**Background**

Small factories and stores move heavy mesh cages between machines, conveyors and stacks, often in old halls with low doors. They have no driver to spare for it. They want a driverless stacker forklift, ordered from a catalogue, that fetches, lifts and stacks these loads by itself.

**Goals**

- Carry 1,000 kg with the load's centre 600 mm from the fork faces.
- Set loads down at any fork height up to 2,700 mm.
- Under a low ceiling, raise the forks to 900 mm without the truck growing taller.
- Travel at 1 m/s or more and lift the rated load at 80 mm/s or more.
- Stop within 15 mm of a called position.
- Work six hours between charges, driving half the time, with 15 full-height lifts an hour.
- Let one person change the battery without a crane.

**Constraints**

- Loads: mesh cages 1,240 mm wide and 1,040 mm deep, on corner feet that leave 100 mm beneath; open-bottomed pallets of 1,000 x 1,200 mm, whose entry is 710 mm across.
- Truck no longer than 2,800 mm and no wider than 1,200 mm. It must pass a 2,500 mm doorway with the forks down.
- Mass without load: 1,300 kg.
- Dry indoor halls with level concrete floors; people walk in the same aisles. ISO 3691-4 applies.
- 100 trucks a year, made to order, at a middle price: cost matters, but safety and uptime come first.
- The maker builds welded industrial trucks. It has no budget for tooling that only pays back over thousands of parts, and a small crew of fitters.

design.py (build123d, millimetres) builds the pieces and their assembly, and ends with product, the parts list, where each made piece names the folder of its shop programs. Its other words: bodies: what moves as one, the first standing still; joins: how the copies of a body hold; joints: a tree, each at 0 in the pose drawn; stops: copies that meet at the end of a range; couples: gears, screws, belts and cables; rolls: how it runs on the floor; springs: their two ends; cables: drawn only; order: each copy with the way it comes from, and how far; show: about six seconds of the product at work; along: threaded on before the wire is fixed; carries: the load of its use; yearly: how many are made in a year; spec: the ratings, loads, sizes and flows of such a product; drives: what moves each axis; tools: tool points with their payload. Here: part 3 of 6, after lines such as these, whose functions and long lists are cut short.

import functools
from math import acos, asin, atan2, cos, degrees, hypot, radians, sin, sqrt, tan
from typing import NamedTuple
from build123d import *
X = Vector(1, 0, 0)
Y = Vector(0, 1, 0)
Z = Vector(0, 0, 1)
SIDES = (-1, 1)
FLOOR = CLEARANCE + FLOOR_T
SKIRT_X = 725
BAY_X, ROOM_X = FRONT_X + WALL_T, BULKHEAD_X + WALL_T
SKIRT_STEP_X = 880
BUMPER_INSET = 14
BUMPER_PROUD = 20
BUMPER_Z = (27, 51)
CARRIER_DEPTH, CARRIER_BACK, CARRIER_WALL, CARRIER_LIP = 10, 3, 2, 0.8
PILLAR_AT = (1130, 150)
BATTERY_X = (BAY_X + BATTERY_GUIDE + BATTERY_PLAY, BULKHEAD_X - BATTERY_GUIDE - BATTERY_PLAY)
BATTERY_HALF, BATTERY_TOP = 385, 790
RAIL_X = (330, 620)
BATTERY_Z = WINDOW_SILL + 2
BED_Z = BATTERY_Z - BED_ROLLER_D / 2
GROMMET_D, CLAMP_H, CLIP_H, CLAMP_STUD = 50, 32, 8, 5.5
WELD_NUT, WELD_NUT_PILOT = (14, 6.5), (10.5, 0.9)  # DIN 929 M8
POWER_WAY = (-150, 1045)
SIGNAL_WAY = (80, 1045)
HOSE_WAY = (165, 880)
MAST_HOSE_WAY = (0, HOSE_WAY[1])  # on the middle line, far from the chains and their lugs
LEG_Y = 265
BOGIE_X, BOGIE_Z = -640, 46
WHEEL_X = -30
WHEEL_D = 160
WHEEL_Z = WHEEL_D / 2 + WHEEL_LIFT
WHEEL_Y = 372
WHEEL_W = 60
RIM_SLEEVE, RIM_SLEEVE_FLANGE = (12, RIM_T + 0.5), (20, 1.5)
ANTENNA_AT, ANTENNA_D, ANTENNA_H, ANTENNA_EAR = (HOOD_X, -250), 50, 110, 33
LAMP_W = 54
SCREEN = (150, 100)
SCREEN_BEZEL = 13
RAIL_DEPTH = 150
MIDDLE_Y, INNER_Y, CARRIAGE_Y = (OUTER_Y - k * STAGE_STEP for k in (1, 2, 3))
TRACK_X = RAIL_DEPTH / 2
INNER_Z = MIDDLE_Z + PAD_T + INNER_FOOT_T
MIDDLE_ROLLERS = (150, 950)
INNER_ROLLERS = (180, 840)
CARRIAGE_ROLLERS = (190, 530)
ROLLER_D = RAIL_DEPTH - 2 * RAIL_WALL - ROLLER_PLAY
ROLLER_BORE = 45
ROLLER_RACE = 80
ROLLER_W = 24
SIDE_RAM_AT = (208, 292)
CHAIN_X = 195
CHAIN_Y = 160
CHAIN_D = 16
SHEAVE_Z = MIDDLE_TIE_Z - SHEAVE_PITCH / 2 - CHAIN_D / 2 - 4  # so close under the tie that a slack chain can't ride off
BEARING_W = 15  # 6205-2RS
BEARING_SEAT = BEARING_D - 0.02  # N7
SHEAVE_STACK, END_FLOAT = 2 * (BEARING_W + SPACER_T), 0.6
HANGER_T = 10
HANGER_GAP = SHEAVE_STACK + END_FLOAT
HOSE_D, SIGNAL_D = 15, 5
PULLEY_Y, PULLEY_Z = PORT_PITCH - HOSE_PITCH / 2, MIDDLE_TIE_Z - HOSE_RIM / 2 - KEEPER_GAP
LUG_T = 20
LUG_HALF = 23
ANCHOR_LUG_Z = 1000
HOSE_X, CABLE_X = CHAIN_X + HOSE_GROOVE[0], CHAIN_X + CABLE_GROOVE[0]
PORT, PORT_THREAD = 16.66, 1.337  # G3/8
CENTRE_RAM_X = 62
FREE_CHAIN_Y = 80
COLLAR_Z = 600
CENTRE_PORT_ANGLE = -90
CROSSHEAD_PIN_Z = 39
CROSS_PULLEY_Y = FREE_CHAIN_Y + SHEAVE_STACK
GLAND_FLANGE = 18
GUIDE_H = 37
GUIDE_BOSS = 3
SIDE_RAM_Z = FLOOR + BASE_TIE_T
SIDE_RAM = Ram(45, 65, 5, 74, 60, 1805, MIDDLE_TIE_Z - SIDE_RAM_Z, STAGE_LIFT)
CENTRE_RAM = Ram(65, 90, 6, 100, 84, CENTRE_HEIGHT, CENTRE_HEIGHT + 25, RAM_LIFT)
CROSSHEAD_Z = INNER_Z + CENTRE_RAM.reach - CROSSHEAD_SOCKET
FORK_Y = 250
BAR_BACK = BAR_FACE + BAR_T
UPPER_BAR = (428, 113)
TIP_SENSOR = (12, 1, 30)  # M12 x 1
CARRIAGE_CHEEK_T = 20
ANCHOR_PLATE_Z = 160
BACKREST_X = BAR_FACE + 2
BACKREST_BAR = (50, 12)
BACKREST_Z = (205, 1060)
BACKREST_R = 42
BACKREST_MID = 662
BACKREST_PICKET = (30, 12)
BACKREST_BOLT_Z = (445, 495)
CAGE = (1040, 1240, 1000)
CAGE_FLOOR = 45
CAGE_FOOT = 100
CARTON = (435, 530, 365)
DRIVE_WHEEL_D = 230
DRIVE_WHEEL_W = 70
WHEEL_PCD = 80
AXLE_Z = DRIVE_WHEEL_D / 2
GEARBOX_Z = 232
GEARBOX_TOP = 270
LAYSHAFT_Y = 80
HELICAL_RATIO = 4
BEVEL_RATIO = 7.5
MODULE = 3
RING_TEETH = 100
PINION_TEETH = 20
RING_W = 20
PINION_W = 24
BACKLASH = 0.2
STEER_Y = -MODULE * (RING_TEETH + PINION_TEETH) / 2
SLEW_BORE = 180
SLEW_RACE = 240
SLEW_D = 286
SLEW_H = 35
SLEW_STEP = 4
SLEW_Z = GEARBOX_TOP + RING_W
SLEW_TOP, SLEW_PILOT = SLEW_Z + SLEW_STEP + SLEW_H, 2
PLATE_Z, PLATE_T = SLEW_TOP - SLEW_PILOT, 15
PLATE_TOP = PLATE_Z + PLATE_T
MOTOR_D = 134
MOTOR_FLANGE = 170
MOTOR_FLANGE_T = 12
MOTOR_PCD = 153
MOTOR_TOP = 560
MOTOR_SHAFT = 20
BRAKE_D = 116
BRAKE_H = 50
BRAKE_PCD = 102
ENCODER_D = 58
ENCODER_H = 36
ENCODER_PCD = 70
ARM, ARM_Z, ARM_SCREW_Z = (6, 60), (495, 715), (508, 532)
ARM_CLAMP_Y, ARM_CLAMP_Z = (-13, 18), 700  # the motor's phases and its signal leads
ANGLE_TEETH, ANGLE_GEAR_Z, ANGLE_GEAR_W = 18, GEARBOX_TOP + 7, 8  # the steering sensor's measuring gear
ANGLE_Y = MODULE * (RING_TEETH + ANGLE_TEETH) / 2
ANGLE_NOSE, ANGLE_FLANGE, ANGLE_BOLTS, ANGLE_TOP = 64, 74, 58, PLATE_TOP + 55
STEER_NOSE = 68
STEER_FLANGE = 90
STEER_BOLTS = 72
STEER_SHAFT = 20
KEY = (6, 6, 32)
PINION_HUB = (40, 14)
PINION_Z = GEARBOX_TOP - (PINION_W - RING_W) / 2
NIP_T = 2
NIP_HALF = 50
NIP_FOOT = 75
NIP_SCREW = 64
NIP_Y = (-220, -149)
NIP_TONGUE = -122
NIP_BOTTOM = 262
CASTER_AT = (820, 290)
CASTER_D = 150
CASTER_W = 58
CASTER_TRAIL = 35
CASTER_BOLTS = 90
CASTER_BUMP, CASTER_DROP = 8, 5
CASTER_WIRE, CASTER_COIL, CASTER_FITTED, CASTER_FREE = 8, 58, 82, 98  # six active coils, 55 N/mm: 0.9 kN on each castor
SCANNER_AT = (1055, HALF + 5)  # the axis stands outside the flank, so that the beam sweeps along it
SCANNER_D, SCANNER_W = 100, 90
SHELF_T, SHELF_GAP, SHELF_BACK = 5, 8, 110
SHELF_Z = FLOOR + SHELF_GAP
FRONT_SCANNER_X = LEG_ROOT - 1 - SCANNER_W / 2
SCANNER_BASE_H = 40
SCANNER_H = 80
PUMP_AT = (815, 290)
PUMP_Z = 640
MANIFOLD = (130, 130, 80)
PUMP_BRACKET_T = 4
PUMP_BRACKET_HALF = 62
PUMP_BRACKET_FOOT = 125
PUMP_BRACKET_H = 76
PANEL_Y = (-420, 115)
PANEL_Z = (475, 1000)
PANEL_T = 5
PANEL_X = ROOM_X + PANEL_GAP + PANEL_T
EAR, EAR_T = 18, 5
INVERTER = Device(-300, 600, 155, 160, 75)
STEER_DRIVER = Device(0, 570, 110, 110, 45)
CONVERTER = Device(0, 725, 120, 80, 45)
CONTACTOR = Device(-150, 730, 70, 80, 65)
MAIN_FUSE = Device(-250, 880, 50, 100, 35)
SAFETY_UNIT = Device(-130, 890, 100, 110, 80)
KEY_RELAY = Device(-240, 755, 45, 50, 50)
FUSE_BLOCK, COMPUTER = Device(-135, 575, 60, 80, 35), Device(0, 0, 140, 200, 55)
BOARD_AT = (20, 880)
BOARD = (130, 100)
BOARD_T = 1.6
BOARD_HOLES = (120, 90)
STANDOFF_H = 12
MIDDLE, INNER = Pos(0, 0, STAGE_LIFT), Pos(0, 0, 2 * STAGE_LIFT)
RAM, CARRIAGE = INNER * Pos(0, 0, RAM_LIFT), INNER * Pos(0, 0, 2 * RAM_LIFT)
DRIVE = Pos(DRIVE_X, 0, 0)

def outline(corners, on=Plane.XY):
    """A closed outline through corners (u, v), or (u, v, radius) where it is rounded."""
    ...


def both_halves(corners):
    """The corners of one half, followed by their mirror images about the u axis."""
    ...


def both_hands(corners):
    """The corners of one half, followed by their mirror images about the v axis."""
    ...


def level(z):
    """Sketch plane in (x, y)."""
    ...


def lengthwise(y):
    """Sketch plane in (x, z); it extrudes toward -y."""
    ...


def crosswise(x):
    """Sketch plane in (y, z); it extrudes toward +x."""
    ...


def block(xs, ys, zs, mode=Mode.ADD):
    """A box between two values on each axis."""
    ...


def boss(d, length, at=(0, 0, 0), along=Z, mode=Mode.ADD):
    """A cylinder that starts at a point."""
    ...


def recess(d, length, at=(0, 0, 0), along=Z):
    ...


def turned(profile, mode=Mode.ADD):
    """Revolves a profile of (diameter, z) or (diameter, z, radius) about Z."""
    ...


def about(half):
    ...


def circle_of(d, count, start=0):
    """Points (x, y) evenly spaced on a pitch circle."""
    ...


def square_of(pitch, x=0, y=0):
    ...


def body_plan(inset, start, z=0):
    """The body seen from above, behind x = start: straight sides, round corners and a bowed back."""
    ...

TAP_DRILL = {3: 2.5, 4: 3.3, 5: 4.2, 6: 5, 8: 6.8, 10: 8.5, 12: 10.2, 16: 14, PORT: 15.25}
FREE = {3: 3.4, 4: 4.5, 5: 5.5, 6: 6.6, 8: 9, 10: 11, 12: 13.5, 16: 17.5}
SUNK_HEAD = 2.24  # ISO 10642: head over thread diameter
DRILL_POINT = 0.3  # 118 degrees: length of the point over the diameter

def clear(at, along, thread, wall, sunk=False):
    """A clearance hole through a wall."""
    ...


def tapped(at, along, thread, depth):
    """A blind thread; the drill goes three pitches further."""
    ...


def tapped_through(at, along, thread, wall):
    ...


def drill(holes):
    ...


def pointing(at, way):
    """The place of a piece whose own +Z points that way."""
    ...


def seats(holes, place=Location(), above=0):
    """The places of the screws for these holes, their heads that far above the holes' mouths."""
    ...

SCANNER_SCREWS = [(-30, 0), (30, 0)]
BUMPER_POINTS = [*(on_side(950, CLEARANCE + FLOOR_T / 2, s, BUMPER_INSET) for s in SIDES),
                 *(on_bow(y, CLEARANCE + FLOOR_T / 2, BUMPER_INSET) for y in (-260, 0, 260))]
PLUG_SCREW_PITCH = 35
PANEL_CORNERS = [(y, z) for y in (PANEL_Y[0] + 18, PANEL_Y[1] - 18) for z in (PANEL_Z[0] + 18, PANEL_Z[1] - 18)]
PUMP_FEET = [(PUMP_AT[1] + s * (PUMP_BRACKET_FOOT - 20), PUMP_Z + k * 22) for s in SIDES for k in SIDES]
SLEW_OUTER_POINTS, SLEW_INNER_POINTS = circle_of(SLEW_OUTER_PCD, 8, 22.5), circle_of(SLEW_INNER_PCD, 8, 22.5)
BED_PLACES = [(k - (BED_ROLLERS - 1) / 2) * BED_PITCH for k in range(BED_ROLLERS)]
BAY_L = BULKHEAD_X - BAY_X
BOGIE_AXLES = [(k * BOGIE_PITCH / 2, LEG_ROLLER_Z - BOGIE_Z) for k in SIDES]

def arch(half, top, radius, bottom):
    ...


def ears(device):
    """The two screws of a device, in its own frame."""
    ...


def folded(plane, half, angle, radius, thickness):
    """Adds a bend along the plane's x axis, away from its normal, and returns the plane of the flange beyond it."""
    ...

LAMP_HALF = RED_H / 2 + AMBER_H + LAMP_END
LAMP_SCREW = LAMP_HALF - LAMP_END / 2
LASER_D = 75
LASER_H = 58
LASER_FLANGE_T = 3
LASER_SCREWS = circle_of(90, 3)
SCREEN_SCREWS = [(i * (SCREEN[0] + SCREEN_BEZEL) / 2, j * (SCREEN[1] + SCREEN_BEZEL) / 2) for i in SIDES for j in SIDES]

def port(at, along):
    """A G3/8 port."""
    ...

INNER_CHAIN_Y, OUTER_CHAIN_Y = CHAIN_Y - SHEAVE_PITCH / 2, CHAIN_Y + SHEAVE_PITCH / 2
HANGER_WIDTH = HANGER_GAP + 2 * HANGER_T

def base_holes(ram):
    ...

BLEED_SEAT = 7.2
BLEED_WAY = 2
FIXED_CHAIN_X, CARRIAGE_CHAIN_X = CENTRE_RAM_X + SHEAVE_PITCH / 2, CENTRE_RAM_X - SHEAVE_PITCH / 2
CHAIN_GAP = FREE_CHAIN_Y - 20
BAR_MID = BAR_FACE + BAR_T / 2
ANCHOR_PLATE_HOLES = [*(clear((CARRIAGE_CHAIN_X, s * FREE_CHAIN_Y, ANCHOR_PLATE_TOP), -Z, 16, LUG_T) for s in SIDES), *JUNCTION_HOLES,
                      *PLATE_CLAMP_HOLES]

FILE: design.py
def make_anchor_plate():
    """The free-lift chains lift the carriage by it; its middle is cut back to pass the cylinder"""
    front, end = CENTRE_RAM_X - CENTRE_RAM.tube / 2 - 18, CARRIAGE_CHAIN_X + LUG_HALF
    half = CARRIAGE_Y - CARRIAGE_CHEEK_T
    with BuildPart() as part:
        extrude(outline(both_halves([(BAR_BACK, half), (end, half), (end, CHAIN_GAP + 1, 10), (front, CHAIN_GAP + 1, 10)]), level(ANCHOR_PLATE_Z)),
                LUG_T, dir=Z)
        drill(ANCHOR_PLATE_HOLES)
    return part.part


BACKREST_HALF = UPPER_BAR[0] + BACKREST_BAR[1]
BACKREST_HOLES = [clear((BAR_MID, s * BACKREST_HALF, z), -s * Y, 10, BACKREST_BAR[1]) for s in SIDES for z in BACKREST_BOLT_Z]


def make_backrest_frame():
    """Bent from flat bar. Its legs end short, to clear the front wheels' guards when it is down"""
    depth, t = BACKREST_BAR
    with BuildPart() as part:
        extrude(outline(arch(BACKREST_HALF, BACKREST_Z[1], BACKREST_R, BACKREST_Z[0]), crosswise(BACKREST_X)), depth / 2, both=True)
        extrude(outline(arch(BACKREST_HALF - t, BACKREST_Z[1] - t, BACKREST_R - t, 0), crosswise(BACKREST_X)), depth, both=True, mode=Mode.SUBTRACT)
        drill(BACKREST_HOLES)
    return part.part


def make_backrest_rail():
    with BuildPart() as part:
        Box(BACKREST_BAR[0], 2 * UPPER_BAR[0], BACKREST_BAR[1], align=(Align.CENTER, Align.CENTER, Align.MAX))
    return part.part


PICKET_L = BACKREST_Z[1] - BACKREST_BAR[1] - BACKREST_MID


def make_backrest_bar():
    with BuildPart() as part:
        Box(*BACKREST_PICKET, PICKET_L, align=(Align.CENTER, Align.CENTER, Align.MIN))
    return part.part


# ================================================================ steering gears, pump bracket and panel
def gear_outline(teeth):
    """Involute teeth of 20 degrees, the first on +x."""
    pitch = MODULE * teeth / 2
    base, tip, root = pitch * cos(radians(20)), pitch + MODULE, pitch - 1.25 * MODULE
    involute = lambda r: degrees(tan(acos(base / r)) - acos(base / r))
    half = lambda r: 90 / teeth - degrees(BACKLASH / 2 / pitch) + involute(pitch) - involute(max(r, base))
    point = lambda r, angle: (r * cos(radians(angle)), r * sin(radians(angle)))
    start = max(base, root)
    radii = [start + (tip - start) * (k / 4) ** 1.5 for k in range(5)]
    step = 360 / teeth
    with BuildLine() as tooth:
        for s in SIDES:
            Spline([point(r, s * half(r)) for r in radii])
            if start > root:
                Line(point(root, s * half(root)), point(start, s * half(start)))
        ThreePointArc(point(tip, -half(tip)), point(tip, 0), point(tip, half(tip)))
        ThreePointArc(point(root, half(root)), point(root, step / 2), point(root, step - half(root)))
    return Face(Wire([edge.rotate(Axis.Z, k * step) for k in range(teeth) for edge in tooth.edges()]))


RING_BORE, RING_D = SLEW_BORE + 0.05, MODULE * (RING_TEETH + 2)
RING_GEAR_HOLES = [clear((x, y, RING_W), -Z, 8, RING_W) for x, y in SLEW_INNER_POINTS]


def make_ring_gear():
    with BuildPart() as part:
        turned([(RING_BORE + 2, 0), (RING_D + 2, 0), (RING_D + 2, RING_W), (RING_BORE, RING_W), (RING_BORE, 1)])
        drill(RING_GEAR_HOLES)
        extrude(gear_outline(RING_TEETH), RING_W, dir=Z, mode=Mode.INTERSECT)
    return part.part


KEYWAY_TO, PINION_BORE = STEER_SHAFT / 2 + 2.8, STEER_SHAFT + 0.02  # DIN 6885, 6 x 6
SET_SCREW_Z = PINION_W + PINION_HUB[1] / 2
PINION_HOLES = [tapped_through((0, PINION_HUB[0] / 2, SET_SCREW_Z), -Y, 6, (PINION_HUB[0] - STEER_SHAFT) / 2)]


def make_pinion():
    height = PINION_W + PINION_HUB[1]
    with BuildPart() as part:
        extrude(gear_outline(PINION_TEETH), PINION_W, dir=Z)
        boss(*PINION_HUB, (0, 0, PINION_W))
        turned([(0, 0), (PINION_BORE, 0), (PINION_BORE, height - 0.5), (PINION_BORE + 1, height), (0, height)], Mode.SUBTRACT)
        block((0, KEYWAY_TO), about(KEY[0] / 2), (0, height), Mode.SUBTRACT)
        drill(PINION_HOLES)
    return part.part


def make_gear_guard():
    """A folded tray under the drive plate: it closes round the pinion, and its tongue lies under the mesh."""
    t, flat = NIP_T, NIP_HALF - 2 * NIP_T - 1
    with BuildPart() as part:
        hat = [(NIP_HALF, NIP_BOTTOM, 2 * t), (NIP_HALF, PLATE_Z - t, t), (NIP_FOOT, PLATE_Z - t), (NIP_FOOT, PLATE_Z),
               (NIP_HALF - t, PLATE_Z, 2 * t), (NIP_HALF - t, NIP_BOTTOM + t, t)]
        extrude(outline(both_hands(hat), lengthwise(NIP_Y[0])), NIP_Y[1] - NIP_Y[0], dir=Y)
        extrude(outline(both_hands([(flat, NIP_Y[1]), (flat, NIP_TONGUE, 6)]), level(NIP_BOTTOM)), t, dir=Z)
        back = folded(Plane((0, NIP_Y[0], NIP_BOTTOM), x_dir=X, z_dir=-Z), flat, 90, 2 * t, t)
        extrude(outline(both_hands([(flat, 0), (flat, PLATE_Z - NIP_BOTTOM - 3 * t)]), back), t, dir=-back.z_dir)
        for s in SIDES:
            recess(FREE[5], t, (s * NIP_SCREW, STEER_Y, PLATE_Z), -Z)
    return part.part


TERMINAL_BOX = (MOTOR_D / 2 + 36, 35, 60)
ARM_CLAMP_HOLES = [tapped_through((TERMINAL_BOX[0], y, ARM_CLAMP_Z), X, 6, ARM[0]) for y in ARM_CLAMP_Y]
ARM_HOLES = [*ARM_CLAMP_HOLES, *(clear((TERMINAL_BOX[0], 0, z), X, 5, ARM[0]) for z in ARM_SCREW_Z)]


def make_cable_arm():
    """Stands on the motor's terminal box and holds the feet of the cable loops, so that steering doesn't flex the terminals."""
    with BuildPart() as part:
        block((TERMINAL_BOX[0], TERMINAL_BOX[0] + ARM[0]), about(ARM[1] / 2), ARM_Z)
        drill(ARM_HOLES)
    return part.part


PUMP_BACK, PUMP_BOLT_Y = PUMP_AT[0] - MANIFOLD[0] / 2, 28


def make_pump_bracket():
    t, half, foot = PUMP_BRACKET_T, PUMP_BRACKET_HALF, PUMP_BRACKET_FOOT
    with BuildPart() as part:
        hat = [(PUMP_BACK, half, 2 * t), (ROOM_X + t, half, t), (ROOM_X + t, foot), (ROOM_X, foot), (ROOM_X, half - t, 2 * t),
               (PUMP_BACK - t, half - t, t)]
        extrude(outline([*hat, *((x, -y, *r) for x, y, *r in reversed(hat))], Plane((0, PUMP_AT[1], PUMP_Z))), PUMP_BRACKET_H / 2, both=True)
        for y, z in PUMP_FEET:
            recess(FREE[8], t, (ROOM_X, y, z), X)
        for s in SIDES:
            recess(FREE[10], t, (PUMP_BACK, PUMP_AT[1] + s * PUMP_BOLT_Y, PUMP_Z), -X)
    return part.part


DEVICES = (INVERTER, STEER_DRIVER, CONVERTER, CONTACTOR, MAIN_FUSE, FUSE_BLOCK, SAFETY_UNIT, KEY_RELAY)
BOARD_POINTS = [(i * BOARD_HOLES[0] / 2, j * BOARD_HOLES[1] / 2) for i in SIDES for j in SIDES]
PANEL_DEVICE_HOLES = [tapped_through((PANEL_X, d.y + u, d.z + v), -X, 5, PANEL_T) for d in DEVICES for u, v in ears(d)]
PANEL_BOARD_HOLES = [tapped_through((PANEL_X, BOARD_AT[0] + u, BOARD_AT[1] + v), -X, 3, PANEL_T) for u, v in BOARD_POINTS]
PANEL_HOLES = PANEL_DEVICE_HOLES + PANEL_BOARD_HOLES


def make_panel():
    """Carries the electrics and spreads their heat."""
    with BuildPart() as part:
        extrude(outline([(PANEL_Y[0], PANEL_Z[0], 10), (PANEL_Y[1], PANEL_Z[0], 10), (PANEL_Y[1], PANEL_Z[1], 10), (PANEL_Y[0], PANEL_Z[1], 10)],
                        crosswise(PANEL_X)), PANEL_T, dir=-X)
        for y, z in PANEL_CORNERS:
            recess(FREE[8], PANEL_T, (PANEL_X, y, z), -X)
        drill(PANEL_HOLES)
    return part.part


def make_interface_board():
    """Takes the computer's CAN commands and switches contactors, brake, lowering valve, lamps and buzzer."""
    with BuildPart() as part:
        with BuildSketch():
            Rectangle(*BOARD)
            with Locations(*BOARD_POINTS):
                Circle(1.6, mode=Mode.SUBTRACT)
        extrude(amount=BOARD_T)
    return part.part


# ================================================================ standard parts
HEX_KEY = {3: 2.5, 4: 3, 5: 4, 6: 5, 8: 6, 10: 8, 12: 10, 16: 14}
CAP_HEAD = {3: 5.5, 4: 7, 5: 8.5, 6: 10, 8: 13, 10: 16, 12: 18, 16: 24}

BUTTON_HEAD = {3: 5.7, 4: 7.6, 5: 9.5, 6: 10.5, 8: 14}
HEX_HEAD = {8: (13, 5.3), 10: (16, 6.4), 12: (18, 7.5), 16: (24, 10)}
NUT_H, THIN_NUT_H = 14.8, 8


def hexagon(flats, height, z=0, mode=Mode.ADD):
    corners = circle_of(flats / cos(radians(30)), 6)
    extrude(outline(corners, level(z)), height, dir=Z, mode=mode)


def shank(d, length):
    return [(d, 0.5 - length), (d - 1, -length), (0, -length)]


@functools.cache
def cap_screw(d, length):
    with BuildPart() as part:
        turned([(0, d), (CAP_HEAD[d], d), (CAP_HEAD[d], 0), (d, 0), *shank(d, length)])
        hexagon(HEX_KEY[d], d, 0.45 * d, Mode.SUBTRACT)
    return part.part


@functools.cache
def button_screw(d, length):
    head = BUTTON_HEAD[d]
    with BuildPart() as part:
        turned([(0, 0.55 * d), (0.45 * head, 0.55 * d), (0.9 * head, 0.22 * d), (head, 0.08 * d), (head, 0), (d, 0), *shank(d, length)])
        hexagon(0.6 * d, d, 0.2 * d, Mode.SUBTRACT)
    return part.part


@functools.cache
def sunk_screw(d, length):
    with BuildPart() as part:
        turned([(0, 0), (SUNK_HEAD * d, 0), (d, (1 - SUNK_HEAD) * d / 2), *shank(d, length)])
        hexagon(0.6 * d, d, -0.44 * d, Mode.SUBTRACT)
    return part.part


@functools.cache
def hex_bolt(d, length):
    with BuildPart() as part:
        hexagon(*HEX_HEAD[d])
        turned([(0, 0), (d, 0), *shank(d, length)])
    return part.part


def set_screw(d, length):
    with BuildPart() as part:
        turned([(0, 0), (d, 0), *shank(d, length)])
        hexagon(d / 2, d, -3.9, Mode.SUBTRACT)
    return part.part


@functools.cache
def nut(d, height):
    with BuildPart() as part:
        hexagon(HEX_HEAD[d][0], height)
        recess(d, height)
    return part.part


@functools.cache
def ring(bore, d, height, z=0):
    with BuildPart() as part:
        boss(d, height, (0, 0, z))
        recess(bore, height, (0, 0, z))
    return part.part


def weld_nut():
    with BuildPart() as part:
        hexagon(*WELD_NUT)
        boss(*WELD_NUT_PILOT, along=-Z)
        recess(8, 2 * WELD_NUT[1], (0, 0, WELD_NUT[1]), -Z)
    return part.part


def flanged_sleeve():
    """Longer than the rim is thick, so that the screw clamps steel only."""
    (d, length), (flange, t) = RIM_SLEEVE, RIM_SLEEVE_FLANGE
    with BuildPart() as part:
        turned([(6.2, 0), (d, 0), (d, length), (flange, length), (flange, length + t), (6.2, length + t)])
    return part.part


def cable_clamp(bore, height=CLAMP_H):
    """A rubber-lined band on a hexagon stand-off; the cable runs along x."""
    with BuildPart() as part:
        boss(6, CLAMP_STUD, along=-Z)
        hexagon(10, height - bore / 2 - 0.5)
        boss(bore + 5, 12, (-6, 0, height), X)
        recess(bore, 12, (-6, 0, height), X)
    return part.part


def twin_clamp():
    """Two bands on one stand-off: the hose in the inner one, the signal cables in the outer."""
    bands = ((HOSE_D + 0.5, HOSE_X - RAIL_DEPTH), (2 * SIGNAL_D + 2, CABLE_X - RAIL_DEPTH))
    with BuildPart() as part:
        add(cable_clamp(*bands[0]))
        boss(bands[1][0] + 5, 12, (-6, 0, bands[1][1]), X)
        for bore, height in bands:
            recess(bore, 12, (-6, 0, height), X)
    return part.part


def bleed_screw():
    """Its cone shuts the seat; a quarter turn lets the air out."""
    nose = 3.8
    seat = lambda d: -BLEED_SEAT - DRILL_POINT * (TAP_DRILL[5] - d)
    with BuildPart() as part:
        turned([(0, 11), (4.5, 11, 1), (4.5, 5), (5, 5), (5, -5), (nose, -5), (nose, seat(nose)), (BLEED_WAY, seat(BLEED_WAY)), (0, seat(BLEED_WAY))])
        hexagon(7, 4, 1.5)
    return part.part


def o_ring(bore, cord):
    with BuildPart() as part:
        Torus((bore + cord) / 2, cord / 2)
    return part.part


def circlip(bore, d, thickness):
    with BuildPart() as part:
        add(ring(bore, d, thickness))
        block((0, d), about(1.5), (0, thickness), Mode.SUBTRACT)
    return part.part


def parallel_key():
    with BuildPart() as part:
        with BuildSketch(crosswise(0)):
            SlotOverall(KEY[2], KEY[0], rotation=90)
        extrude(amount=KEY[1])
    return part.part


def pillar_spacer():
    """M3, male and female."""
    with BuildPart() as part:
        hexagon(5.5, STANDOFF_H)
        boss(3, 6, along=-Z)
        recess(3, 7, (0, 0, STANDOFF_H), -Z)
    return part.part


@functools.cache
def grommet(wall, d=GROMMET_D):
    with BuildPart() as part:
        turned([(d - 8, -3), (d + 6, -3), (d + 6, 0), (d, 0), (d, wall), (d + 4, wall), (d, wall + 3), (d - 8, wall + 3)])
    return part.part


FITTING_L = 30


def hose_fitting():
    with BuildPart() as part:
        hexagon(22, 10)
        boss(PORT, 11, along=-Z)
        boss(14, FITTING_L)
        recess(8, FITTING_L + 11, (0, 0, -11))
    return part.part


def port_plug():
    with BuildPart() as part:
        boss(22, 5)
        boss(PORT, 8, along=-Z)
        hexagon(8, 5, 1, Mode.SUBTRACT)
    return part.part


ANCHOR_TAIL, ANCHOR_HEAD = -22, 20
ANCHOR_STUD, ADJUSTER_STUD = 38, 110  # the long stud at each chain's fixed end takes up 82 mm, 3 % of the longer chain


def chain_anchor(stud):
    eye = stud + ANCHOR_HEAD
    with BuildPart() as part:
        boss(16, stud - ANCHOR_TAIL, (0, 0, ANCHOR_TAIL))
        block(about(10), about(10), (stud, eye + 10))
        block(about(10), about(CHAIN_D / 2 - 3), (eye - 10, eye + 10), Mode.SUBTRACT)
        boss(6, 22, (0, -11, eye), Y)
    return part.part


# ================================================================ bought units
def tyre(d, width, bore):
    with BuildPart() as part:
        turned([(bore, -width / 2), (d, -width / 2, 5), (d, width / 2, 5), (bore, width / 2)])
    return part.part


def roller_inner():
    middle = ROLLER_W / 2
    with BuildPart() as part:
        turned([(ROLLER_BORE, 1), (ROLLER_BORE + 2, 0), (ROLLER_RACE, 0), (ROLLER_RACE, middle - 4), (ROLLER_RACE + 8, middle),
                (ROLLER_RACE, middle + 4), (ROLLER_RACE, ROLLER_W), (ROLLER_BORE, ROLLER_W)])
    return part.part


def roller_outer():
    middle, race = ROLLER_W / 2, ROLLER_RACE + 0.1
    with BuildPart() as part:
        turned([(race, 0), (ROLLER_D, 0, 2), (ROLLER_D, ROLLER_W, 2), (race, ROLLER_W), (race, middle + 4), (race + 8, middle), (race, middle - 4)])
    return part.part


def front_wheel():
    with BuildPart() as part:
        add(tyre(WHEEL_D, WHEEL_W, 46))
        for s in SIDES:
            recess(BEARING_SEAT, BEARING_W, (0, 0, s * WHEEL_W / 2), -s * Z)
    return part.part


WHEEL_WEB = (8, 22)
WHEEL_BOLTS = circle_of(WHEEL_PCD, 5, 90)
OUTPUT_HOLES = [tapped((x, WHEEL_WEB[1], AXLE_Z + z), Y, 10, 15)._replace(depth=16) for x, z in WHEEL_BOLTS]


def drive_wheel():
    with BuildPart() as part:
        add(tyre(DRIVE_WHEEL_D, DRIVE_WHEEL_W, 150))
        boss(150, WHEEL_WEB[1] - WHEEL_WEB[0], (0, 0, -WHEEL_WEB[1]))
        for d, points in ((45, [(0, 0)]), (FREE[10], WHEEL_BOLTS)):
            for x, y in points:
                recess(d, DRIVE_WHEEL_W, (x, y, -DRIVE_WHEEL_W / 2))
    return part.part


MOTOR_SCREWS = circle_of(MOTOR_PCD, 4, 45)
BRAKE_SCREWS = circle_of(BRAKE_PCD, 3, 60)
ENCODER_SCREWS = circle_of(ENCODER_PCD, 2, 90)
GEARBOX_HOLES = [*(tapped((x, y, GEARBOX_TOP), -Z, 8, 15)._replace(depth=15.5) for x, y in SLEW_INNER_POINTS),
                 *(tapped((x, y, GEARBOX_TOP), -Z, 6, 12) for x, y in MOTOR_SCREWS)]
HELICAL_Z = 237
HELICAL_W = 14
CASE_Y = (45, 118)
CROWN_Y = 91
CROWN_D = 150
INPUT_D = 2 * LAYSHAFT_Y / (1 + HELICAL_RATIO)


def gearbox_case():
    """The helical stage lies over the wheel, the spiral bevel stage beside it."""
    with BuildPart() as part:
        boss(230, GEARBOX_TOP - GEARBOX_Z, (0, 0, GEARBOX_Z))
        boss(144, GEARBOX_TOP - GEARBOX_Z, (0, LAYSHAFT_Y, GEARBOX_Z))
        boss(176, CASE_Y[1] - CASE_Y[0], (0, CASE_Y[0], AXLE_Z), Y)
        block(about(45), CASE_Y, (AXLE_Z, GEARBOX_Z))
        add(ring(MOTOR_FLANGE + 2, SLEW_BORE, RING_W + 6, GEARBOX_TOP))
        recess(110, 4, (0, 0, GEARBOX_TOP), -Z)
        recess(INPUT_D + 0.1, GEARBOX_TOP - HELICAL_Z, (0, 0, HELICAL_Z))
        recess(HELICAL_RATIO * INPUT_D + 3, HELICAL_W + 0.2, (0, LAYSHAFT_Y, HELICAL_Z - 0.1))
        recess(20.1, 70, (0, LAYSHAFT_Y, HELICAL_Z), -Z)
        recess(CROWN_D + 6, 36, (0, 68, AXLE_Z), Y)
        recess(50.1, 66, (0, CASE_Y[0], AXLE_Z), Y)
        drill(GEARBOX_HOLES)
    return part.part


INPUT_TOP, INPUT_BORE = GEARBOX_TOP - 4.1, 14


def gearbox_input():
    with BuildPart() as part:
        add(ring(INPUT_BORE, INPUT_D, INPUT_TOP - HELICAL_Z, HELICAL_Z))
        block((INPUT_BORE / 2 - 2, INPUT_BORE / 2), about(5), (HELICAL_Z, INPUT_TOP))
    return part.part


def gearbox_layshaft():
    with BuildPart() as part:
        boss(HELICAL_RATIO * INPUT_D - 1, HELICAL_W, (0, LAYSHAFT_Y, HELICAL_Z))
        boss(CROWN_D / BEVEL_RATIO, 69, (0, LAYSHAFT_Y, HELICAL_Z), -Z)
    return part.part


def gearbox_output():
    with BuildPart() as part:
        boss(44.95, 12, (0, WHEEL_WEB[1], AXLE_Z), -Y)
        boss(104, CASE_Y[0] - 0.1 - WHEEL_WEB[1], (0, WHEEL_WEB[1], AXLE_Z), Y)
        boss(50, 110.9 - WHEEL_WEB[1], (0, WHEEL_WEB[1], AXLE_Z), Y)
        boss(CROWN_D, 12, (0, CROWN_Y, AXLE_Z), Y)
        drill(OUTPUT_HOLES)
    return part.part


SLEW_SINK = 9
SLEW_HOLES = [tapped((x, y, SLEW_TOP), -Z, 8, 20) for x, y in SLEW_OUTER_POINTS]
RACE_Z = SLEW_Z + (SLEW_H + SLEW_STEP) / 2


def slew_inner():
    with BuildPart() as part:
        turned([(SLEW_BORE, SLEW_Z), (SLEW_RACE, SLEW_Z), (SLEW_RACE, RACE_Z - 5), (SLEW_RACE + 10, RACE_Z), (SLEW_RACE, RACE_Z + 5),
                (SLEW_RACE, SLEW_Z + SLEW_H), (SLEW_BORE, SLEW_Z + SLEW_H)])
        for x, y in SLEW_INNER_POINTS:
            recess(FREE[8], SLEW_H, (x, y, SLEW_Z))
            recess(15, SLEW_SINK, (x, y, SLEW_Z + SLEW_H), -Z)
    return part.part


def slew_outer():
    race, low = SLEW_RACE + 0.1, SLEW_Z + SLEW_STEP
    with BuildPart() as part:
        turned([(race, low), (SLEW_D, low), (SLEW_D, SLEW_TOP - 0.5), (SLEW_D - 1, SLEW_TOP), (race, SLEW_TOP), (race, RACE_Z + 5),
                (race + 10, RACE_Z), (race, RACE_Z - 5)])
        drill(SLEW_HOLES)
    return part.part


MOTOR_HOLES = [*(tapped((x, y, MOTOR_TOP), -Z, 5, 12) for x, y in BRAKE_SCREWS), *(tapped((TERMINAL_BOX[0], 0, z), -X, 5, 12) for z in ARM_SCREW_Z)]
STACK_Z = (325, 505)
ROTOR_D = 72
ENCODER_Z = MOTOR_TOP + BRAKE_H


def motor_housing():
    with BuildPart() as part:
        turned([(0, GEARBOX_TOP - 4), (109.95, GEARBOX_TOP - 4), (109.95, GEARBOX_TOP), (MOTOR_FLANGE, GEARBOX_TOP),
                (MOTOR_FLANGE, GEARBOX_TOP + MOTOR_FLANGE_T), (MOTOR_D, GEARBOX_TOP + MOTOR_FLANGE_T), (MOTOR_D, MOTOR_TOP, 4), (0, MOTOR_TOP)])
        block((MOTOR_D / 2 - 10, TERMINAL_BOX[0]), about(TERMINAL_BOX[1]), (MOTOR_TOP - 10 - TERMINAL_BOX[2], MOTOR_TOP - 10))
        recess(MOTOR_D - 12, STACK_Z[1] - STACK_Z[0] + 60, (0, 0, STACK_Z[0] - 30))
        recess(MOTOR_SHAFT + 0.06, MOTOR_TOP)
        for x, y in MOTOR_SCREWS:
            recess(FREE[6], MOTOR_FLANGE_T, (x, y, GEARBOX_TOP))
        drill(MOTOR_HOLES)
    return part.part


def motor_stator():
    with BuildPart() as part:
        add(ring(ROTOR_D + 1, MOTOR_D - 12, STACK_Z[1] - STACK_Z[0], STACK_Z[0]))
        add(ring(ROTOR_D + 8, MOTOR_D - 22, STACK_Z[1] - STACK_Z[0] + 44, STACK_Z[0] - 22))
    return part.part


def motor_rotor():
    """Flats drive the gearbox below and the brake above."""
    with BuildPart() as part:
        boss(INPUT_BORE, 30, (0, 0, HELICAL_Z + 4))
        block((INPUT_BORE / 2 - 2, INPUT_BORE), about(INPUT_BORE), (HELICAL_Z, INPUT_TOP), Mode.SUBTRACT)
        boss(MOTOR_SHAFT, ENCODER_Z - INPUT_TOP, (0, 0, INPUT_TOP))
        boss(28, STACK_Z[1] - STACK_Z[0] + 59.8, (0, 0, STACK_Z[0] - 29.9))
        boss(ROTOR_D, STACK_Z[1] - STACK_Z[0], (0, 0, STACK_Z[0]))
        block((MOTOR_SHAFT / 2 - 2, MOTOR_SHAFT), about(MOTOR_SHAFT), (MOTOR_TOP + 2, ENCODER_Z), Mode.SUBTRACT)
        boss(12, 25, (0, 0, ENCODER_Z))
    return part.part


BRAKE_HOLES = [tapped((x, y, ENCODER_Z), -Z, 4, 9) for x, y in ENCODER_SCREWS]


def brake_body():
    with BuildPart() as part:
        add(ring(MOTOR_SHAFT + 4, BRAKE_D, BRAKE_H, MOTOR_TOP))
        recess(88, 9, (0, 0, MOTOR_TOP + 5.5))
        for x, y in BRAKE_SCREWS:
            recess(FREE[5], BRAKE_H, (x, y, MOTOR_TOP))
        drill(BRAKE_HOLES)
    return part.part


def brake_disc():
    with BuildPart() as part:
        add(ring(MOTOR_SHAFT, 84, 8, MOTOR_TOP + 6))
        block((MOTOR_SHAFT / 2 - 2, MOTOR_SHAFT / 2), about(6), (MOTOR_TOP + 6, MOTOR_TOP + 14))
    return part.part


def encoder_case():
    with BuildPart() as part:
        boss(ENCODER_D, ENCODER_H, (0, 0, ENCODER_Z))
        block(about(7), about(ENCODER_PCD / 2 + 6), (ENCODER_Z, ENCODER_Z + 3))
        recess(20.1, 26, (0, 0, ENCODER_Z))
        recess(46, 3, (0, 0, ENCODER_Z + 16))
        for x, y in ENCODER_SCREWS:
            recess(FREE[4], 3, (x, y, ENCODER_Z))
    return part.part


def encoder_disc():
    with BuildPart() as part:
        add(ring(12, 20, 24, ENCODER_Z + 1))
        add(ring(12, 44, 1, ENCODER_Z + 17))
    return part.part


STEER_NOSE_Z, STEER_TOP = PINION_Z + PINION_W + PINION_HUB[1] + 2, PLATE_TOP + 235
KEY_FOOT, KEY_Z = STEER_SHAFT / 2 - 3.5, PINION_Z + (PINION_W + PINION_HUB[1]) / 2


def steer_case():
    """Planetary gearhead and servo, with the absolute encoder under its cap."""
    with BuildPart() as part:
        boss(STEER_NOSE, PLATE_TOP - STEER_NOSE_Z, (0, 0, STEER_NOSE_Z))
        block(about(STEER_FLANGE / 2), about(STEER_FLANGE / 2), (PLATE_TOP, PLATE_TOP + 10))
        boss(80, 95, (0, 0, PLATE_TOP))
        block(about(30), about(30), (PLATE_TOP + 95, STEER_TOP - 30))
        boss(56, 30, (0, 0, STEER_TOP - 30))
        recess(STEER_SHAFT + 0.06, 40, (0, 0, STEER_NOSE_Z))
        recess(50, 20.2, (0, 0, STEER_NOSE_Z + 39.9))
        for x, y in square_of(STEER_BOLTS):
            recess(FREE[6], 10, (x, y, PLATE_TOP))
    return part.part


def steer_shaft():
    with BuildPart() as part:
        boss(STEER_SHAFT, STEER_NOSE_Z + 40 - PINION_Z, (0, 0, PINION_Z))
        boss(48, 20, (0, 0, STEER_NOSE_Z + 40))
        add(parallel_key().moved(Pos(KEY_FOOT, 0, KEY_Z)), mode=Mode.SUBTRACT)
    return part.part


ANGLE_SHAFT, ANGLE_DISC = 10, (40, 4)


def angle_sensor():
    """Its nose shrouds the measuring gear, and is cut away where the ring gear passes."""
    foot = ANGLE_GEAR_Z - 4
    with BuildPart() as part:
        boss(ANGLE_NOSE, PLATE_TOP - foot, (0, 0, foot))
        block(about(ANGLE_FLANGE / 2), about(ANGLE_FLANGE / 2), (PLATE_TOP, PLATE_TOP + 10))
        boss(ENCODER_D, ANGLE_TOP - PLATE_TOP, (0, 0, PLATE_TOP))
        recess(MODULE * (ANGLE_TEETH + 2) + 1, ANGLE_GEAR_W + 2, (0, 0, ANGLE_GEAR_Z - 1))
        recess(RING_D + 4, SLEW_Z + 2 - foot, (0, -ANGLE_Y, foot))
        recess(ANGLE_SHAFT + 0.06, PLATE_TOP - ANGLE_GEAR_Z, (0, 0, ANGLE_GEAR_Z))
        recess(ANGLE_DISC[0] + 2, ANGLE_DISC[1] + 0.2, (0, 0, PLATE_TOP - 0.1))
        for x, y in square_of(ANGLE_BOLTS):
            recess(FREE[6], 10, (x, y, PLATE_TOP))
    return part.part


def angle_gear():
    """With the sensor's shaft and code disc."""
    with BuildPart() as part:
        extrude(level(ANGLE_GEAR_Z) * gear_outline(ANGLE_TEETH), ANGLE_GEAR_W, dir=Z)
        boss(ANGLE_SHAFT, PLATE_TOP - ANGLE_GEAR_Z, (0, 0, ANGLE_GEAR_Z))
        boss(*ANGLE_DISC, (0, 0, PLATE_TOP))
    return part.part


CASTER_CROWN, CASTER_TOP = 196, PLATE_Z - 12
CASTER_SLIDE_D, CASTER_COLLAR = 72, (78, 8)
CASTER_STEM = (40, 20, 56, 8)
CASTER_SEAT = CASTER_TOP - CASTER_FITTED
CASTER_HOLES = [tapped((x, y, PLATE_Z), -Z, 10, 12)._replace(depth=13) for x, y in square_of(CASTER_BOLTS)]


def caster_mount():
    """Plate and guide tube; the slide's collar runs in a chamber at its top."""
    chamber = CASTER_BUMP + CASTER_COLLAR[1] + CASTER_DROP
    with BuildPart() as part:
        block(about(60), about(60), (CASTER_TOP, PLATE_Z))
        add(ring(CASTER_SLIDE_D + 0.2, 88, CASTER_TOP - CASTER_CROWN - 2 * CASTER_BUMP, CASTER_CROWN + 2 * CASTER_BUMP))
        recess(CASTER_COLLAR[0] + 0.4, chamber, (0, 0, CASTER_TOP), -Z)
        drill(CASTER_HOLES)
    return part.part


def caster_slide():
    """A cup for the spring, with the swivel bearing in its foot."""
    (stem, length, race, race_h), top = CASTER_STEM, CASTER_TOP - CASTER_BUMP
    with BuildPart() as part:
        boss(CASTER_SLIDE_D, top - CASTER_CROWN, (0, 0, CASTER_CROWN))
        boss(*CASTER_COLLAR, (0, 0, top), -Z)
        recess(CASTER_COIL + 2, CASTER_FITTED, (0, 0, CASTER_SEAT))
        recess(stem + 0.1, length, (0, 0, CASTER_CROWN))
        recess(race + 2, race_h + 0.2, (0, 0, CASTER_CROWN + length - 0.1))
    return part.part


def caster_fork():
    (stem, length, race, race_h), inner, axle = CASTER_STEM, CASTER_W / 2 + 0.2, CASTER_D / 2
    with BuildPart() as part:
        boss(100, 14, (0, 0, CASTER_CROWN - 14))
        boss(stem, length, (0, 0, CASTER_CROWN))
        boss(race, race_h, (0, 0, CASTER_CROWN + length))
        for s in SIDES:
            extrude(outline([(-32, CASTER_CROWN - 10), (32, CASTER_CROWN - 10), (CASTER_TRAIL + 24, axle - 22, 16),
                             (CASTER_TRAIL - 20, axle - 22, 16)], lengthwise(s * inner)), 8, dir=s * Y)
        boss(20, 2 * inner, (CASTER_TRAIL, -inner, axle), Y)
    return part.part


PUMP_MOTOR_H = 230
PACK_FLANGE_T = 10
PACK_SCREWS = square_of(106)
PACK_HOLES = [tapped((x, y, MANIFOLD[2] / 2), -Z, 6, 18) for x, y in PACK_SCREWS]
PUMP_BOLT_HOLES = [tapped((-MANIFOLD[0] / 2, s * PUMP_BOLT_Y, 0), X, 10, 20) for s in SIDES]
PUMP_PORT, GAUGE_PORT = port((20, -MANIFOLD[1] / 2, 0), Y), port((MANIFOLD[0] / 2, 45, -12), -X)
MANIFOLD_HOLES = [*PUMP_BOLT_HOLES, PUMP_PORT, GAUGE_PORT, *PACK_HOLES]
TANK = (180, 220, 210)  # 7.5 litres
TANK_SPIGOT, TANK_NECK, TANK_WALL = 110, 15, 3


def pump_manifold():
    """With the tank's spigot, the gear pump and its suction pipe below, and the lowering valve's coil behind."""
    with BuildPart() as part:
        Box(*MANIFOLD)
        boss(44, 60, (MANIFOLD[0] / 2, 0, 0), X)
        for d, length, x in ((TANK_SPIGOT, TANK_NECK, 0), (70, 80, 0), (16, TANK[2], 20)):
            boss(d, length, (x, 0, -MANIFOLD[2] / 2), -Z)
        drill(MANIFOLD_HOLES)
    return part.part


def pump_motor():
    """With its start contactor on the side."""
    with BuildPart() as part:
        block(about(MANIFOLD[0] / 2), about(MANIFOLD[1] / 2), (MANIFOLD[2] / 2, MANIFOLD[2] / 2 + PACK_FLANGE_T))
        for x, y in PACK_SCREWS:
            recess(FREE[6], PACK_FLANGE_T, (x, y, MANIFOLD[2] / 2))
        turned([(0, MANIFOLD[2] / 2), (125, MANIFOLD[2] / 2), (125, MANIFOLD[2] / 2 + PUMP_MOTOR_H, 10), (0, MANIFOLD[2] / 2 + PUMP_MOTOR_H)])
        block((55, 105), about(25), (150, 220))
    return part.part


def pump_tank():
    """With its filler and breather cap. Its neck is pressed on the manifold's spigot, over an O-ring, and a band clamps it there."""
    top = -MANIFOLD[2] / 2
    with BuildPart() as part:
        for inset, mode in ((0, Mode.ADD), (TANK_WALL, Mode.SUBTRACT)):
            with BuildSketch(level(top - TANK_NECK - inset)):
                RectangleRounded(TANK[0] - 2 * inset, TANK[1] - 2 * inset, 30 - inset)
            extrude(amount=2 * inset - TANK[2], mode=mode)
        boss(TANK_SPIGOT + 2 * TANK_WALL, TANK_NECK, (0, 0, top), -Z)
        boss(34, 22, (0, TANK[1] / 2 - 23, top - TANK_NECK))
        recess(TANK_SPIGOT, TANK_NECK + TANK_WALL, (0, 0, top), -Z)
    return part.part


def tank_band():
    bore, low = TANK_SPIGOT + 2 * TANK_WALL, 1.5 - MANIFOLD[2] / 2 - TANK_NECK
    with BuildPart() as part:
        add(ring(bore, bore + 2, 12, low))
        block((bore / 2 + 0.5, bore / 2 + 12), about(14), (low, low + 12))
    return part.part


PRESSURE_SENSOR_L = 55


def pressure_sensor():
    with BuildPart() as part:
        hexagon(22, 10)
        boss(PORT, 11, along=-Z)
        boss(19, PRESSURE_SENSOR_L)
    return part.part


BATTERY_GLANDS, GLAND_TOP = [(385, -290), (455, -290), (420, -290)], BATTERY_TOP + 35  # plus, minus, CAN


def battery():
    """Its terminals and its fuse lie in a closed box, which the leads leave through glands; the charger's socket stands on the other box."""
    with BuildPart() as part:
        block(BATTERY_X, about(BATTERY_HALF), (BATTERY_Z, BATTERY_TOP))
        fillet(part.edges().filter_by(Axis.Z), 8)
        block((BATTERY_X[0] + 6, BATTERY_X[1] - 6), about(BATTERY_HALF - 6), (BATTERY_TOP - 50, BATTERY_TOP), Mode.SUBTRACT)
        block((BATTERY_X[0] + 25, BATTERY_X[1] - 25), about(BATTERY_HALF - 45), (BATTERY_TOP - 50, BATTERY_TOP + 8))
        block((BATTERY_X[1] - 150, BATTERY_X[1] - 25), about(BATTERY_HALF - 45), (BATTERY_TOP, BATTERY_TOP + 35))
        for s in SIDES:
            with BuildSketch(lengthwise(s * BATTERY_HALF)):
                with Locations((sum(BATTERY_X) / 2, BATTERY_TOP - 24)):
                    SlotOverall(70, 28)
            extrude(amount=7, both=True, mode=Mode.SUBTRACT)
        block((360, 480), (-335, -245), (BATTERY_TOP, GLAND_TOP - 10))
        for (x, y), d in zip(BATTERY_GLANDS, (24, 24, 14)):
            boss(d, GLAND_TOP - BATTERY_TOP, (x, y, BATTERY_TOP))
        block((BATTERY_X[1] - 125, BATTERY_X[1] - 50), (-250, -210), (BATTERY_TOP, BATTERY_TOP + 45))
    return part.part


PLUG = (34, 92, 70)


def battery_plug():
    """Both halves, mated; the truck's half is screwed to the wall."""
    with BuildPart() as part:
        block((0, PLUG[0]), (0, PLUG[1]), about(PLUG[2] / 2))
        block((2, PLUG[0] - 2), (-PLUG[1], 0), about(PLUG[2] / 2 - 2))
        block((PLUG[0] - 2, PLUG[0] + 30), (-60, -45), about(20))
        for k in SIDES:
            recess(FREE[5], PLUG[0], (0, 25, k * PLUG_SCREW_PITCH / 2), X)
    return part.part


def device(size, fins=0):
    """A case on a base plate with two ears; it stands on z = 0 with its terminals on top."""
    with BuildPart() as part:
        block(about(size.width / 2), about(size.height / 2 + EAR), (0, EAR_T))
        with BuildSketch():
            RectangleRounded(size.width, size.height, 5)
        extrude(amount=size.depth)
        for k in range(fins):
            x = (k - (fins - 1) / 2) * size.width / (fins + 1)
            block((x - 2.5, x + 2.5), about(size.height / 2), (size.depth - 12, size.depth), Mode.SUBTRACT)
        for x, y in ears(size):
            recess(FREE[5], EAR_T, (x, y, 0))
    return part.part


SCANNER_TAPS = [tapped((u, v, 0), Z, 5, 12) for u, v in SCANNER_SCREWS]


def scanner_base():
    with BuildPart() as part:
        with BuildSketch():
            RectangleRounded(SCANNER_D, SCANNER_W, 25)
        extrude(amount=SCANNER_BASE_H)
        drill(SCANNER_TAPS)
    return part.part


def scanner_optics():
    with BuildPart() as part:
        turned([(0, SCANNER_BASE_H), (70, SCANNER_BASE_H), (86, SCANNER_H - 5), (86, SCANNER_H), (0, SCANNER_H)])
    return part.part


def bumper_layer(inner, outer, margin=0, nose=0):
    """A strip round the drive end, between two distances from the floor plate's edge, and that margin inside the bumper's height."""
    low, height, start = BUMPER_Z[0] + margin, BUMPER_Z[1] - BUMPER_Z[0] - 2 * margin, SKIRT_STEP_X + 10
    with BuildPart() as strip:
        extrude(body_plan(BUMPER_INSET - outer, start, low), height, dir=Z)
        if nose:
            fillet([edge for edge in strip.edges().filter_by(Plane.XY) if edge.center().X > start + 1], nose)
        extrude(body_plan(BUMPER_INSET - inner, SKIRT_X, low), height, dir=Z, mode=Mode.SUBTRACT)
    return strip.part


def bumper_carrier():
    """A C-rail that is screwed on first; the edge's foot clips in behind its lips."""
    with BuildPart() as part:
        add(bumper_layer(0, CARRIER_DEPTH))
        add(bumper_layer(CARRIER_BACK, CARRIER_DEPTH - CARRIER_WALL, CARRIER_WALL), mode=Mode.SUBTRACT)
        add(bumper_layer(CARRIER_BACK, CARRIER_DEPTH, CARRIER_WALL + CARRIER_LIP), mode=Mode.SUBTRACT)
        for at, inward in BUMPER_POINTS:
            recess(FREE[5], CARRIER_BACK + 2, at + inward, -inward)
    return part.part


def bumper_edge():
    foot = CARRIER_DEPTH - CARRIER_WALL
    with BuildPart() as part:
        add(bumper_layer(CARRIER_DEPTH, BUMPER_INSET + BUMPER_PROUD, nose=10))
        add(bumper_layer(foot, CARRIER_DEPTH, CARRIER_WALL + CARRIER_LIP))
        add(bumper_layer(foot - 2, foot, CARRIER_WALL))
    return part.part


def antenna():
    with BuildPart() as part:
        block(about(ANTENNA_EAR + 6), about(8), (0, 3))
        turned([(0, 0), (ANTENNA_D, 0), (ANTENNA_D, 25, 6), (22, 30), (18, ANTENNA_H, 6), (0, ANTENNA_H)])
        for s in SIDES:
            recess(FREE[4], 3, (s * ANTENNA_EAR, 0, 0))
    return part.part


def navigation_laser():
    with BuildPart() as part:
        turned([(0, 0), (102, 0), (102, LASER_FLANGE_T), (LASER_D, LASER_FLANGE_T), (LASER_D, 26), (LASER_D - 3, 26), (LASER_D - 3, 48),
                (LASER_D, 48), (LASER_D, LASER_H, 4), (0, LASER_H)])
        for x, y in LASER_SCREWS:
            recess(FREE[4], LASER_FLANGE_T, (x, y, 0))
    return part.part


LAMP_BASE_T = 4


def lamp_base():
    with BuildPart() as part:
        with BuildSketch():
            RectangleRounded(LAMP_W + 4, 2 * LAMP_HALF, 4)
            with Locations((0, -LAMP_SCREW), (0, LAMP_SCREW)):
                Circle(FREE[3] / 2, mode=Mode.SUBTRACT)
        extrude(amount=LAMP_BASE_T)
    return part.part


def lens(height):
    with BuildPart() as part:
        with BuildSketch(level(LAMP_BASE_T)):
            RectangleRounded(LAMP_W, height - 4, 5)
        extrude(amount=6)
        fillet(part.faces().sort_by(Axis.Z)[-1].edges(), 3)
    return part.part


BUTTON_THREAD = (22, 1.5, 18)
BUTTON_BODY = 40
LOCK_RING = (28, 6)


def panel_device(head):
    """A 22 mm device: its head as a turned profile, a threaded neck, and the contact block behind."""
    with BuildPart() as part:
        turned([(0, 0), *head])
        boss(BUTTON_THREAD[0], BUTTON_THREAD[2], along=-Z)
        block(about(7), about(7), (-BUTTON_BODY, 0))
    return part.part


def key_switch():
    with BuildPart() as part:
        add(panel_device([(27, 0), (27, 3), (20, 6), (0, 6)]))
        block(about(1), about(5), (3, 6), Mode.SUBTRACT)
    return part.part


def reset_button():
    return panel_device([(30, 0), (30, 6), (24, 6), (24, 9, 2), (0, 9)])


def stop_button():
    return panel_device([(30, 0), (30, 6), (22, 6), (22, 11), (40, 13), (40, 21, 6), (0, 22)])


def buzzer():
    return panel_device([(30, 0), (30, 7, 2), (8, 7), (8, 4), (0, 4)])


def sonar():
    with BuildPart() as part:
        add(panel_device([(30, 0), (30, 7), (24, 7), (24, 6), (0, 6)]))
        with BuildSketch():
            RectangleRounded(46, 46, 5)
        extrude(amount=4)
    return part.part


SCREEN_T, SCREEN_BODY = 3, 35


def touch_screen():
    with BuildPart() as part:
        with BuildSketch():
            RectangleRounded(SCREEN[0] + 2 * SCREEN_BEZEL, SCREEN[1] + 2 * SCREEN_BEZEL, 6)
            with Locations(*SCREEN_SCREWS):
                Circle(FREE[3] / 2, mode=Mode.SUBTRACT)
        extrude(amount=SCREEN_T)
        block(about(SCREEN[0] / 2), about(SCREEN[1] / 2), (-SCREEN_BODY, 0))
        block(about(SCREEN[0] / 2 - 2), about(SCREEN[1] / 2 - 4), (SCREEN_T - 1, SCREEN_T), Mode.SUBTRACT)
    return part.part


def small_unit(width, depth, height, screws):
    """A sensor's case on a foot with two screws along x."""
    with BuildPart() as part:
        block(about(screws + 6), about(depth / 2), (0, 3))
        block(about(width / 2), about(depth / 2), (0, height))
        for s in SIDES:
            recess(FREE[4], 3, (s * screws, 0, 0))
    return part.part


def tip_sensor():
    with BuildPart() as part:
        boss(TIP_SENSOR[0], TIP_SENSOR[2], along=-Z)
    return part.part


def mesh_cage():
    """The load. It stands on z = 0 where the forks take it."""
    (length, width, height), post, wire_d, wires = CAGE, 56, 3, 12
    corners = lambda size, z: Locations(*((i * (length - size) / 2, j * (width - size) / 2, z) for i in SIDES for j in SIDES))
    upward = (Align.CENTER, Align.CENTER, Align.MIN)
    with BuildPart() as part:
        Box(length, width, CAGE_FLOOR, align=upward)
        for size, low, high in ((2 * post, -CAGE_FOOT, 0), (post, 0, height), (40, height, height + 55)):
            with corners(size, low):
                Box(size, size, high - low, align=upward)
        for bar, heights in ((22, [height - 22]), (wire_d, [CAGE_FLOOR + (k + 1) * (height - CAGE_FLOOR) / (wires + 1) for k in range(wires)])):
            with BuildSketch(*(level(z) for z in heights)):
                Rectangle(length - 8, width - 8)
                Rectangle(length - 8 - 2 * bar, width - 8 - 2 * bar, mode=Mode.SUBTRACT)
            extrude(amount=bar)
    return part.part


def carton():
    with BuildPart() as part:
        Box(*CARTON, align=(Align.CENTER, Align.CENTER, Align.MIN))
        chamfer(part.edges(), 4)
    return part.part


# ================================================================ where the copies stand; of a pair, the -y one comes first
HERE = Location()


def pair(x, y, z=0, on=HERE):
    return [on * Pos(x, s * y, z) for s in SIDES]


def slabs(y, thickness, on=HERE):
    """A plate on each side, its outer face at y."""
    return [on * Pos(0, -y, 0), on * Pos(0, y - thickness, 0)]


def facing(x, y, z=0, on=HERE):
    """A piece on each side, its own -y turned outward."""
    return [on * Pos(x, -y, z), on * Pos(x, y, z) * Rot(0, 0, 180)]


def outward(x, y, z, on=HERE):
    """A round piece on each side, its own +Z turned outward."""
    return [on * pointing((x, s * y, z), s * Y) for s in SIDES]


def raised(places, z):
    return [place * Pos(0, 0, z) for place in places]


def on_panel(y, z, x=PANEL_X):
    return Location(Plane((x, y, z), x_dir=Y, z_dir=X))


def mounted(points, above=0):
    """Devices or screws on points of the skin, pointing outward."""
    return [Location(Plane(at - inward * above, x_dir=Z.cross(inward), z_dir=-inward)) for at, inward in points]


def lock_rings(points, wall, radius=None):
    """The rings behind 22 mm devices; on a curved wall a ring bears with its edge."""
    sag = radius - sqrt(radius**2 - (LOCK_RING[0] / 2) ** 2) if radius else 0
    return mounted(points, -wall - sag - LOCK_RING[1])


def clamps(*rows):
    """Rows of a place, its tapped holes, and the way that the cable runs there."""
    return [place * Location(Plane(hole.at, x_dir=cable, z_dir=-hole.along)) for place, holes, cable in rows for hole in holes]


STUBS = [place for stage, y, heights in ((MIDDLE, MIDDLE_Y, MIDDLE_ROLLERS), (INNER, INNER_Y, INNER_ROLLERS),
                                         (CARRIAGE, CARRIAGE_Y, CARRIAGE_ROLLERS))
         for z in heights for place in outward(TRACK_X, y, z, stage)]
FRONT_WHEELS = outward(WHEEL_X, WHEEL_Y, WHEEL_Z)
BOGIES = pair(BOGIE_X, LEG_Y, BOGIE_Z)
LEG_ROLLERS = [bogie * pointing((x, 0, z), Y) for bogie in BOGIES for x, z in BOGIE_AXLES]
BED = [pointing((x, y, BED_Z), X) for x in RAIL_X for y in BED_PLACES]
CASTERS = pair(*CASTER_AT)
SHELVES = facing(*SCANNER_AT, SHELF_Z)
SCANNERS = [*raised(SHELVES, SHELF_T), Pos(FRONT_SCANNER_X, 0, FLOOR) * Rot(0, 0, 90)]

PILLARS = facing(*PILLAR_AT, PLATE_TOP)
HARNESS_BARS = [Pos(BAY_X + BAY_L / 2, y, z + CLAMP_H) for y, z in (POWER_WAY, SIGNAL_WAY, HOSE_WAY, MAST_HOSE_WAY)]
ANGLE_SENSOR = DRIVE * Pos(0, ANGLE_Y, 0)
STEER = DRIVE * Pos(0, STEER_Y, 0) * Rot(0, 0, 180)
PINION = STEER * Rot(0, 0, 180 / PINION_TEETH)
SIDE_RAMS = [Pos(SIDE_RAM_AT[0], s * SIDE_RAM_AT[1], SIDE_RAM_Z) * Rot(0, 0, -s * 80) for s in SIDES]
CENTRE = INNER * Pos(CENTRE_RAM_X, 0, INNER_Z) * Rot(0, 0, CENTRE_PORT_ANGLE)
RAMS = [*((SIDE_RAM, place) for place in SIDE_RAMS), (CENTRE_RAM, CENTRE)]
GLANDS = [place * Pos(0, 0, ram.height - GLAND_FLANGE) for ram, place in RAMS]
GUIDES = [place * Pos(0, 0, ram.stroke + ram.plunger_z - GUIDE_H - GUIDE_BOSS) for ram, place in RAMS]
RAM_PORTS = [seats(base_holes(ram)[:1], place)[0] for ram, place in RAMS]
HEAD = RAM * Pos(CENTRE_RAM_X, 0, CROSSHEAD_Z)
HANGING = [MIDDLE * pointing((CHAIN_X, y, z), X) for y, z in ((-CHAIN_Y, SHEAVE_Z), (CHAIN_Y, SHEAVE_Z), (PULLEY_Y, PULLEY_Z))]
HANGERS = [Pos(place.position + X * k * (HANGER_GAP + HANGER_T) / 2) for place in HANGING for k in SIDES]
CROSSING = [HEAD * pointing((0, y, CROSSHEAD_PIN_Z), -Y) for y in (-FREE_CHAIN_Y, FREE_CHAIN_Y, CROSS_PULLEY_Y)]
SHEAVES = HANGING[:2] + CROSSING[:2]
SHEAVE_PINS, CROSS_PIN = raised(HANGING, HANGER_WIDTH / 2), CROSSING[0] * Pos(0, 0, SHEAVE_STACK / 2)
BEARINGS = [*(place * Pos(0, 0, z) for place in FRONT_WHEELS for z in (0, WHEEL_W - BEARING_W)),
            *(place * Pos(0, 0, z) for place in SHEAVES for z in (-BEARING_W, 0))]
ANCHORS = [*(place * Rot(0, 0, 90) for place in pair(CHAIN_X, OUTER_CHAIN_Y, ANCHOR_LUG_Z)), *pair(FIXED_CHAIN_X, FREE_CHAIN_Y, COLLAR_Z, INNER),
           *(place * Rot(0, 0, 90) for place in pair(CHAIN_X, INNER_CHAIN_Y, INNER_Z, INNER)),
           *pair(CARRIAGE_CHAIN_X, FREE_CHAIN_Y, ANCHOR_PLATE_Z, CARRIAGE)]
MIDDLE_RAILS, INNER_RAILS = facing(TRACK_X, MIDDLE_Y, 0, MIDDLE), facing(TRACK_X, INNER_Y, 0, INNER)
CHAIN_LUGS, FORKS = pair(0, INNER_CHAIN_Y, INNER_Z, INNER), pair(0, FORK_Y, 0, CARRIAGE)
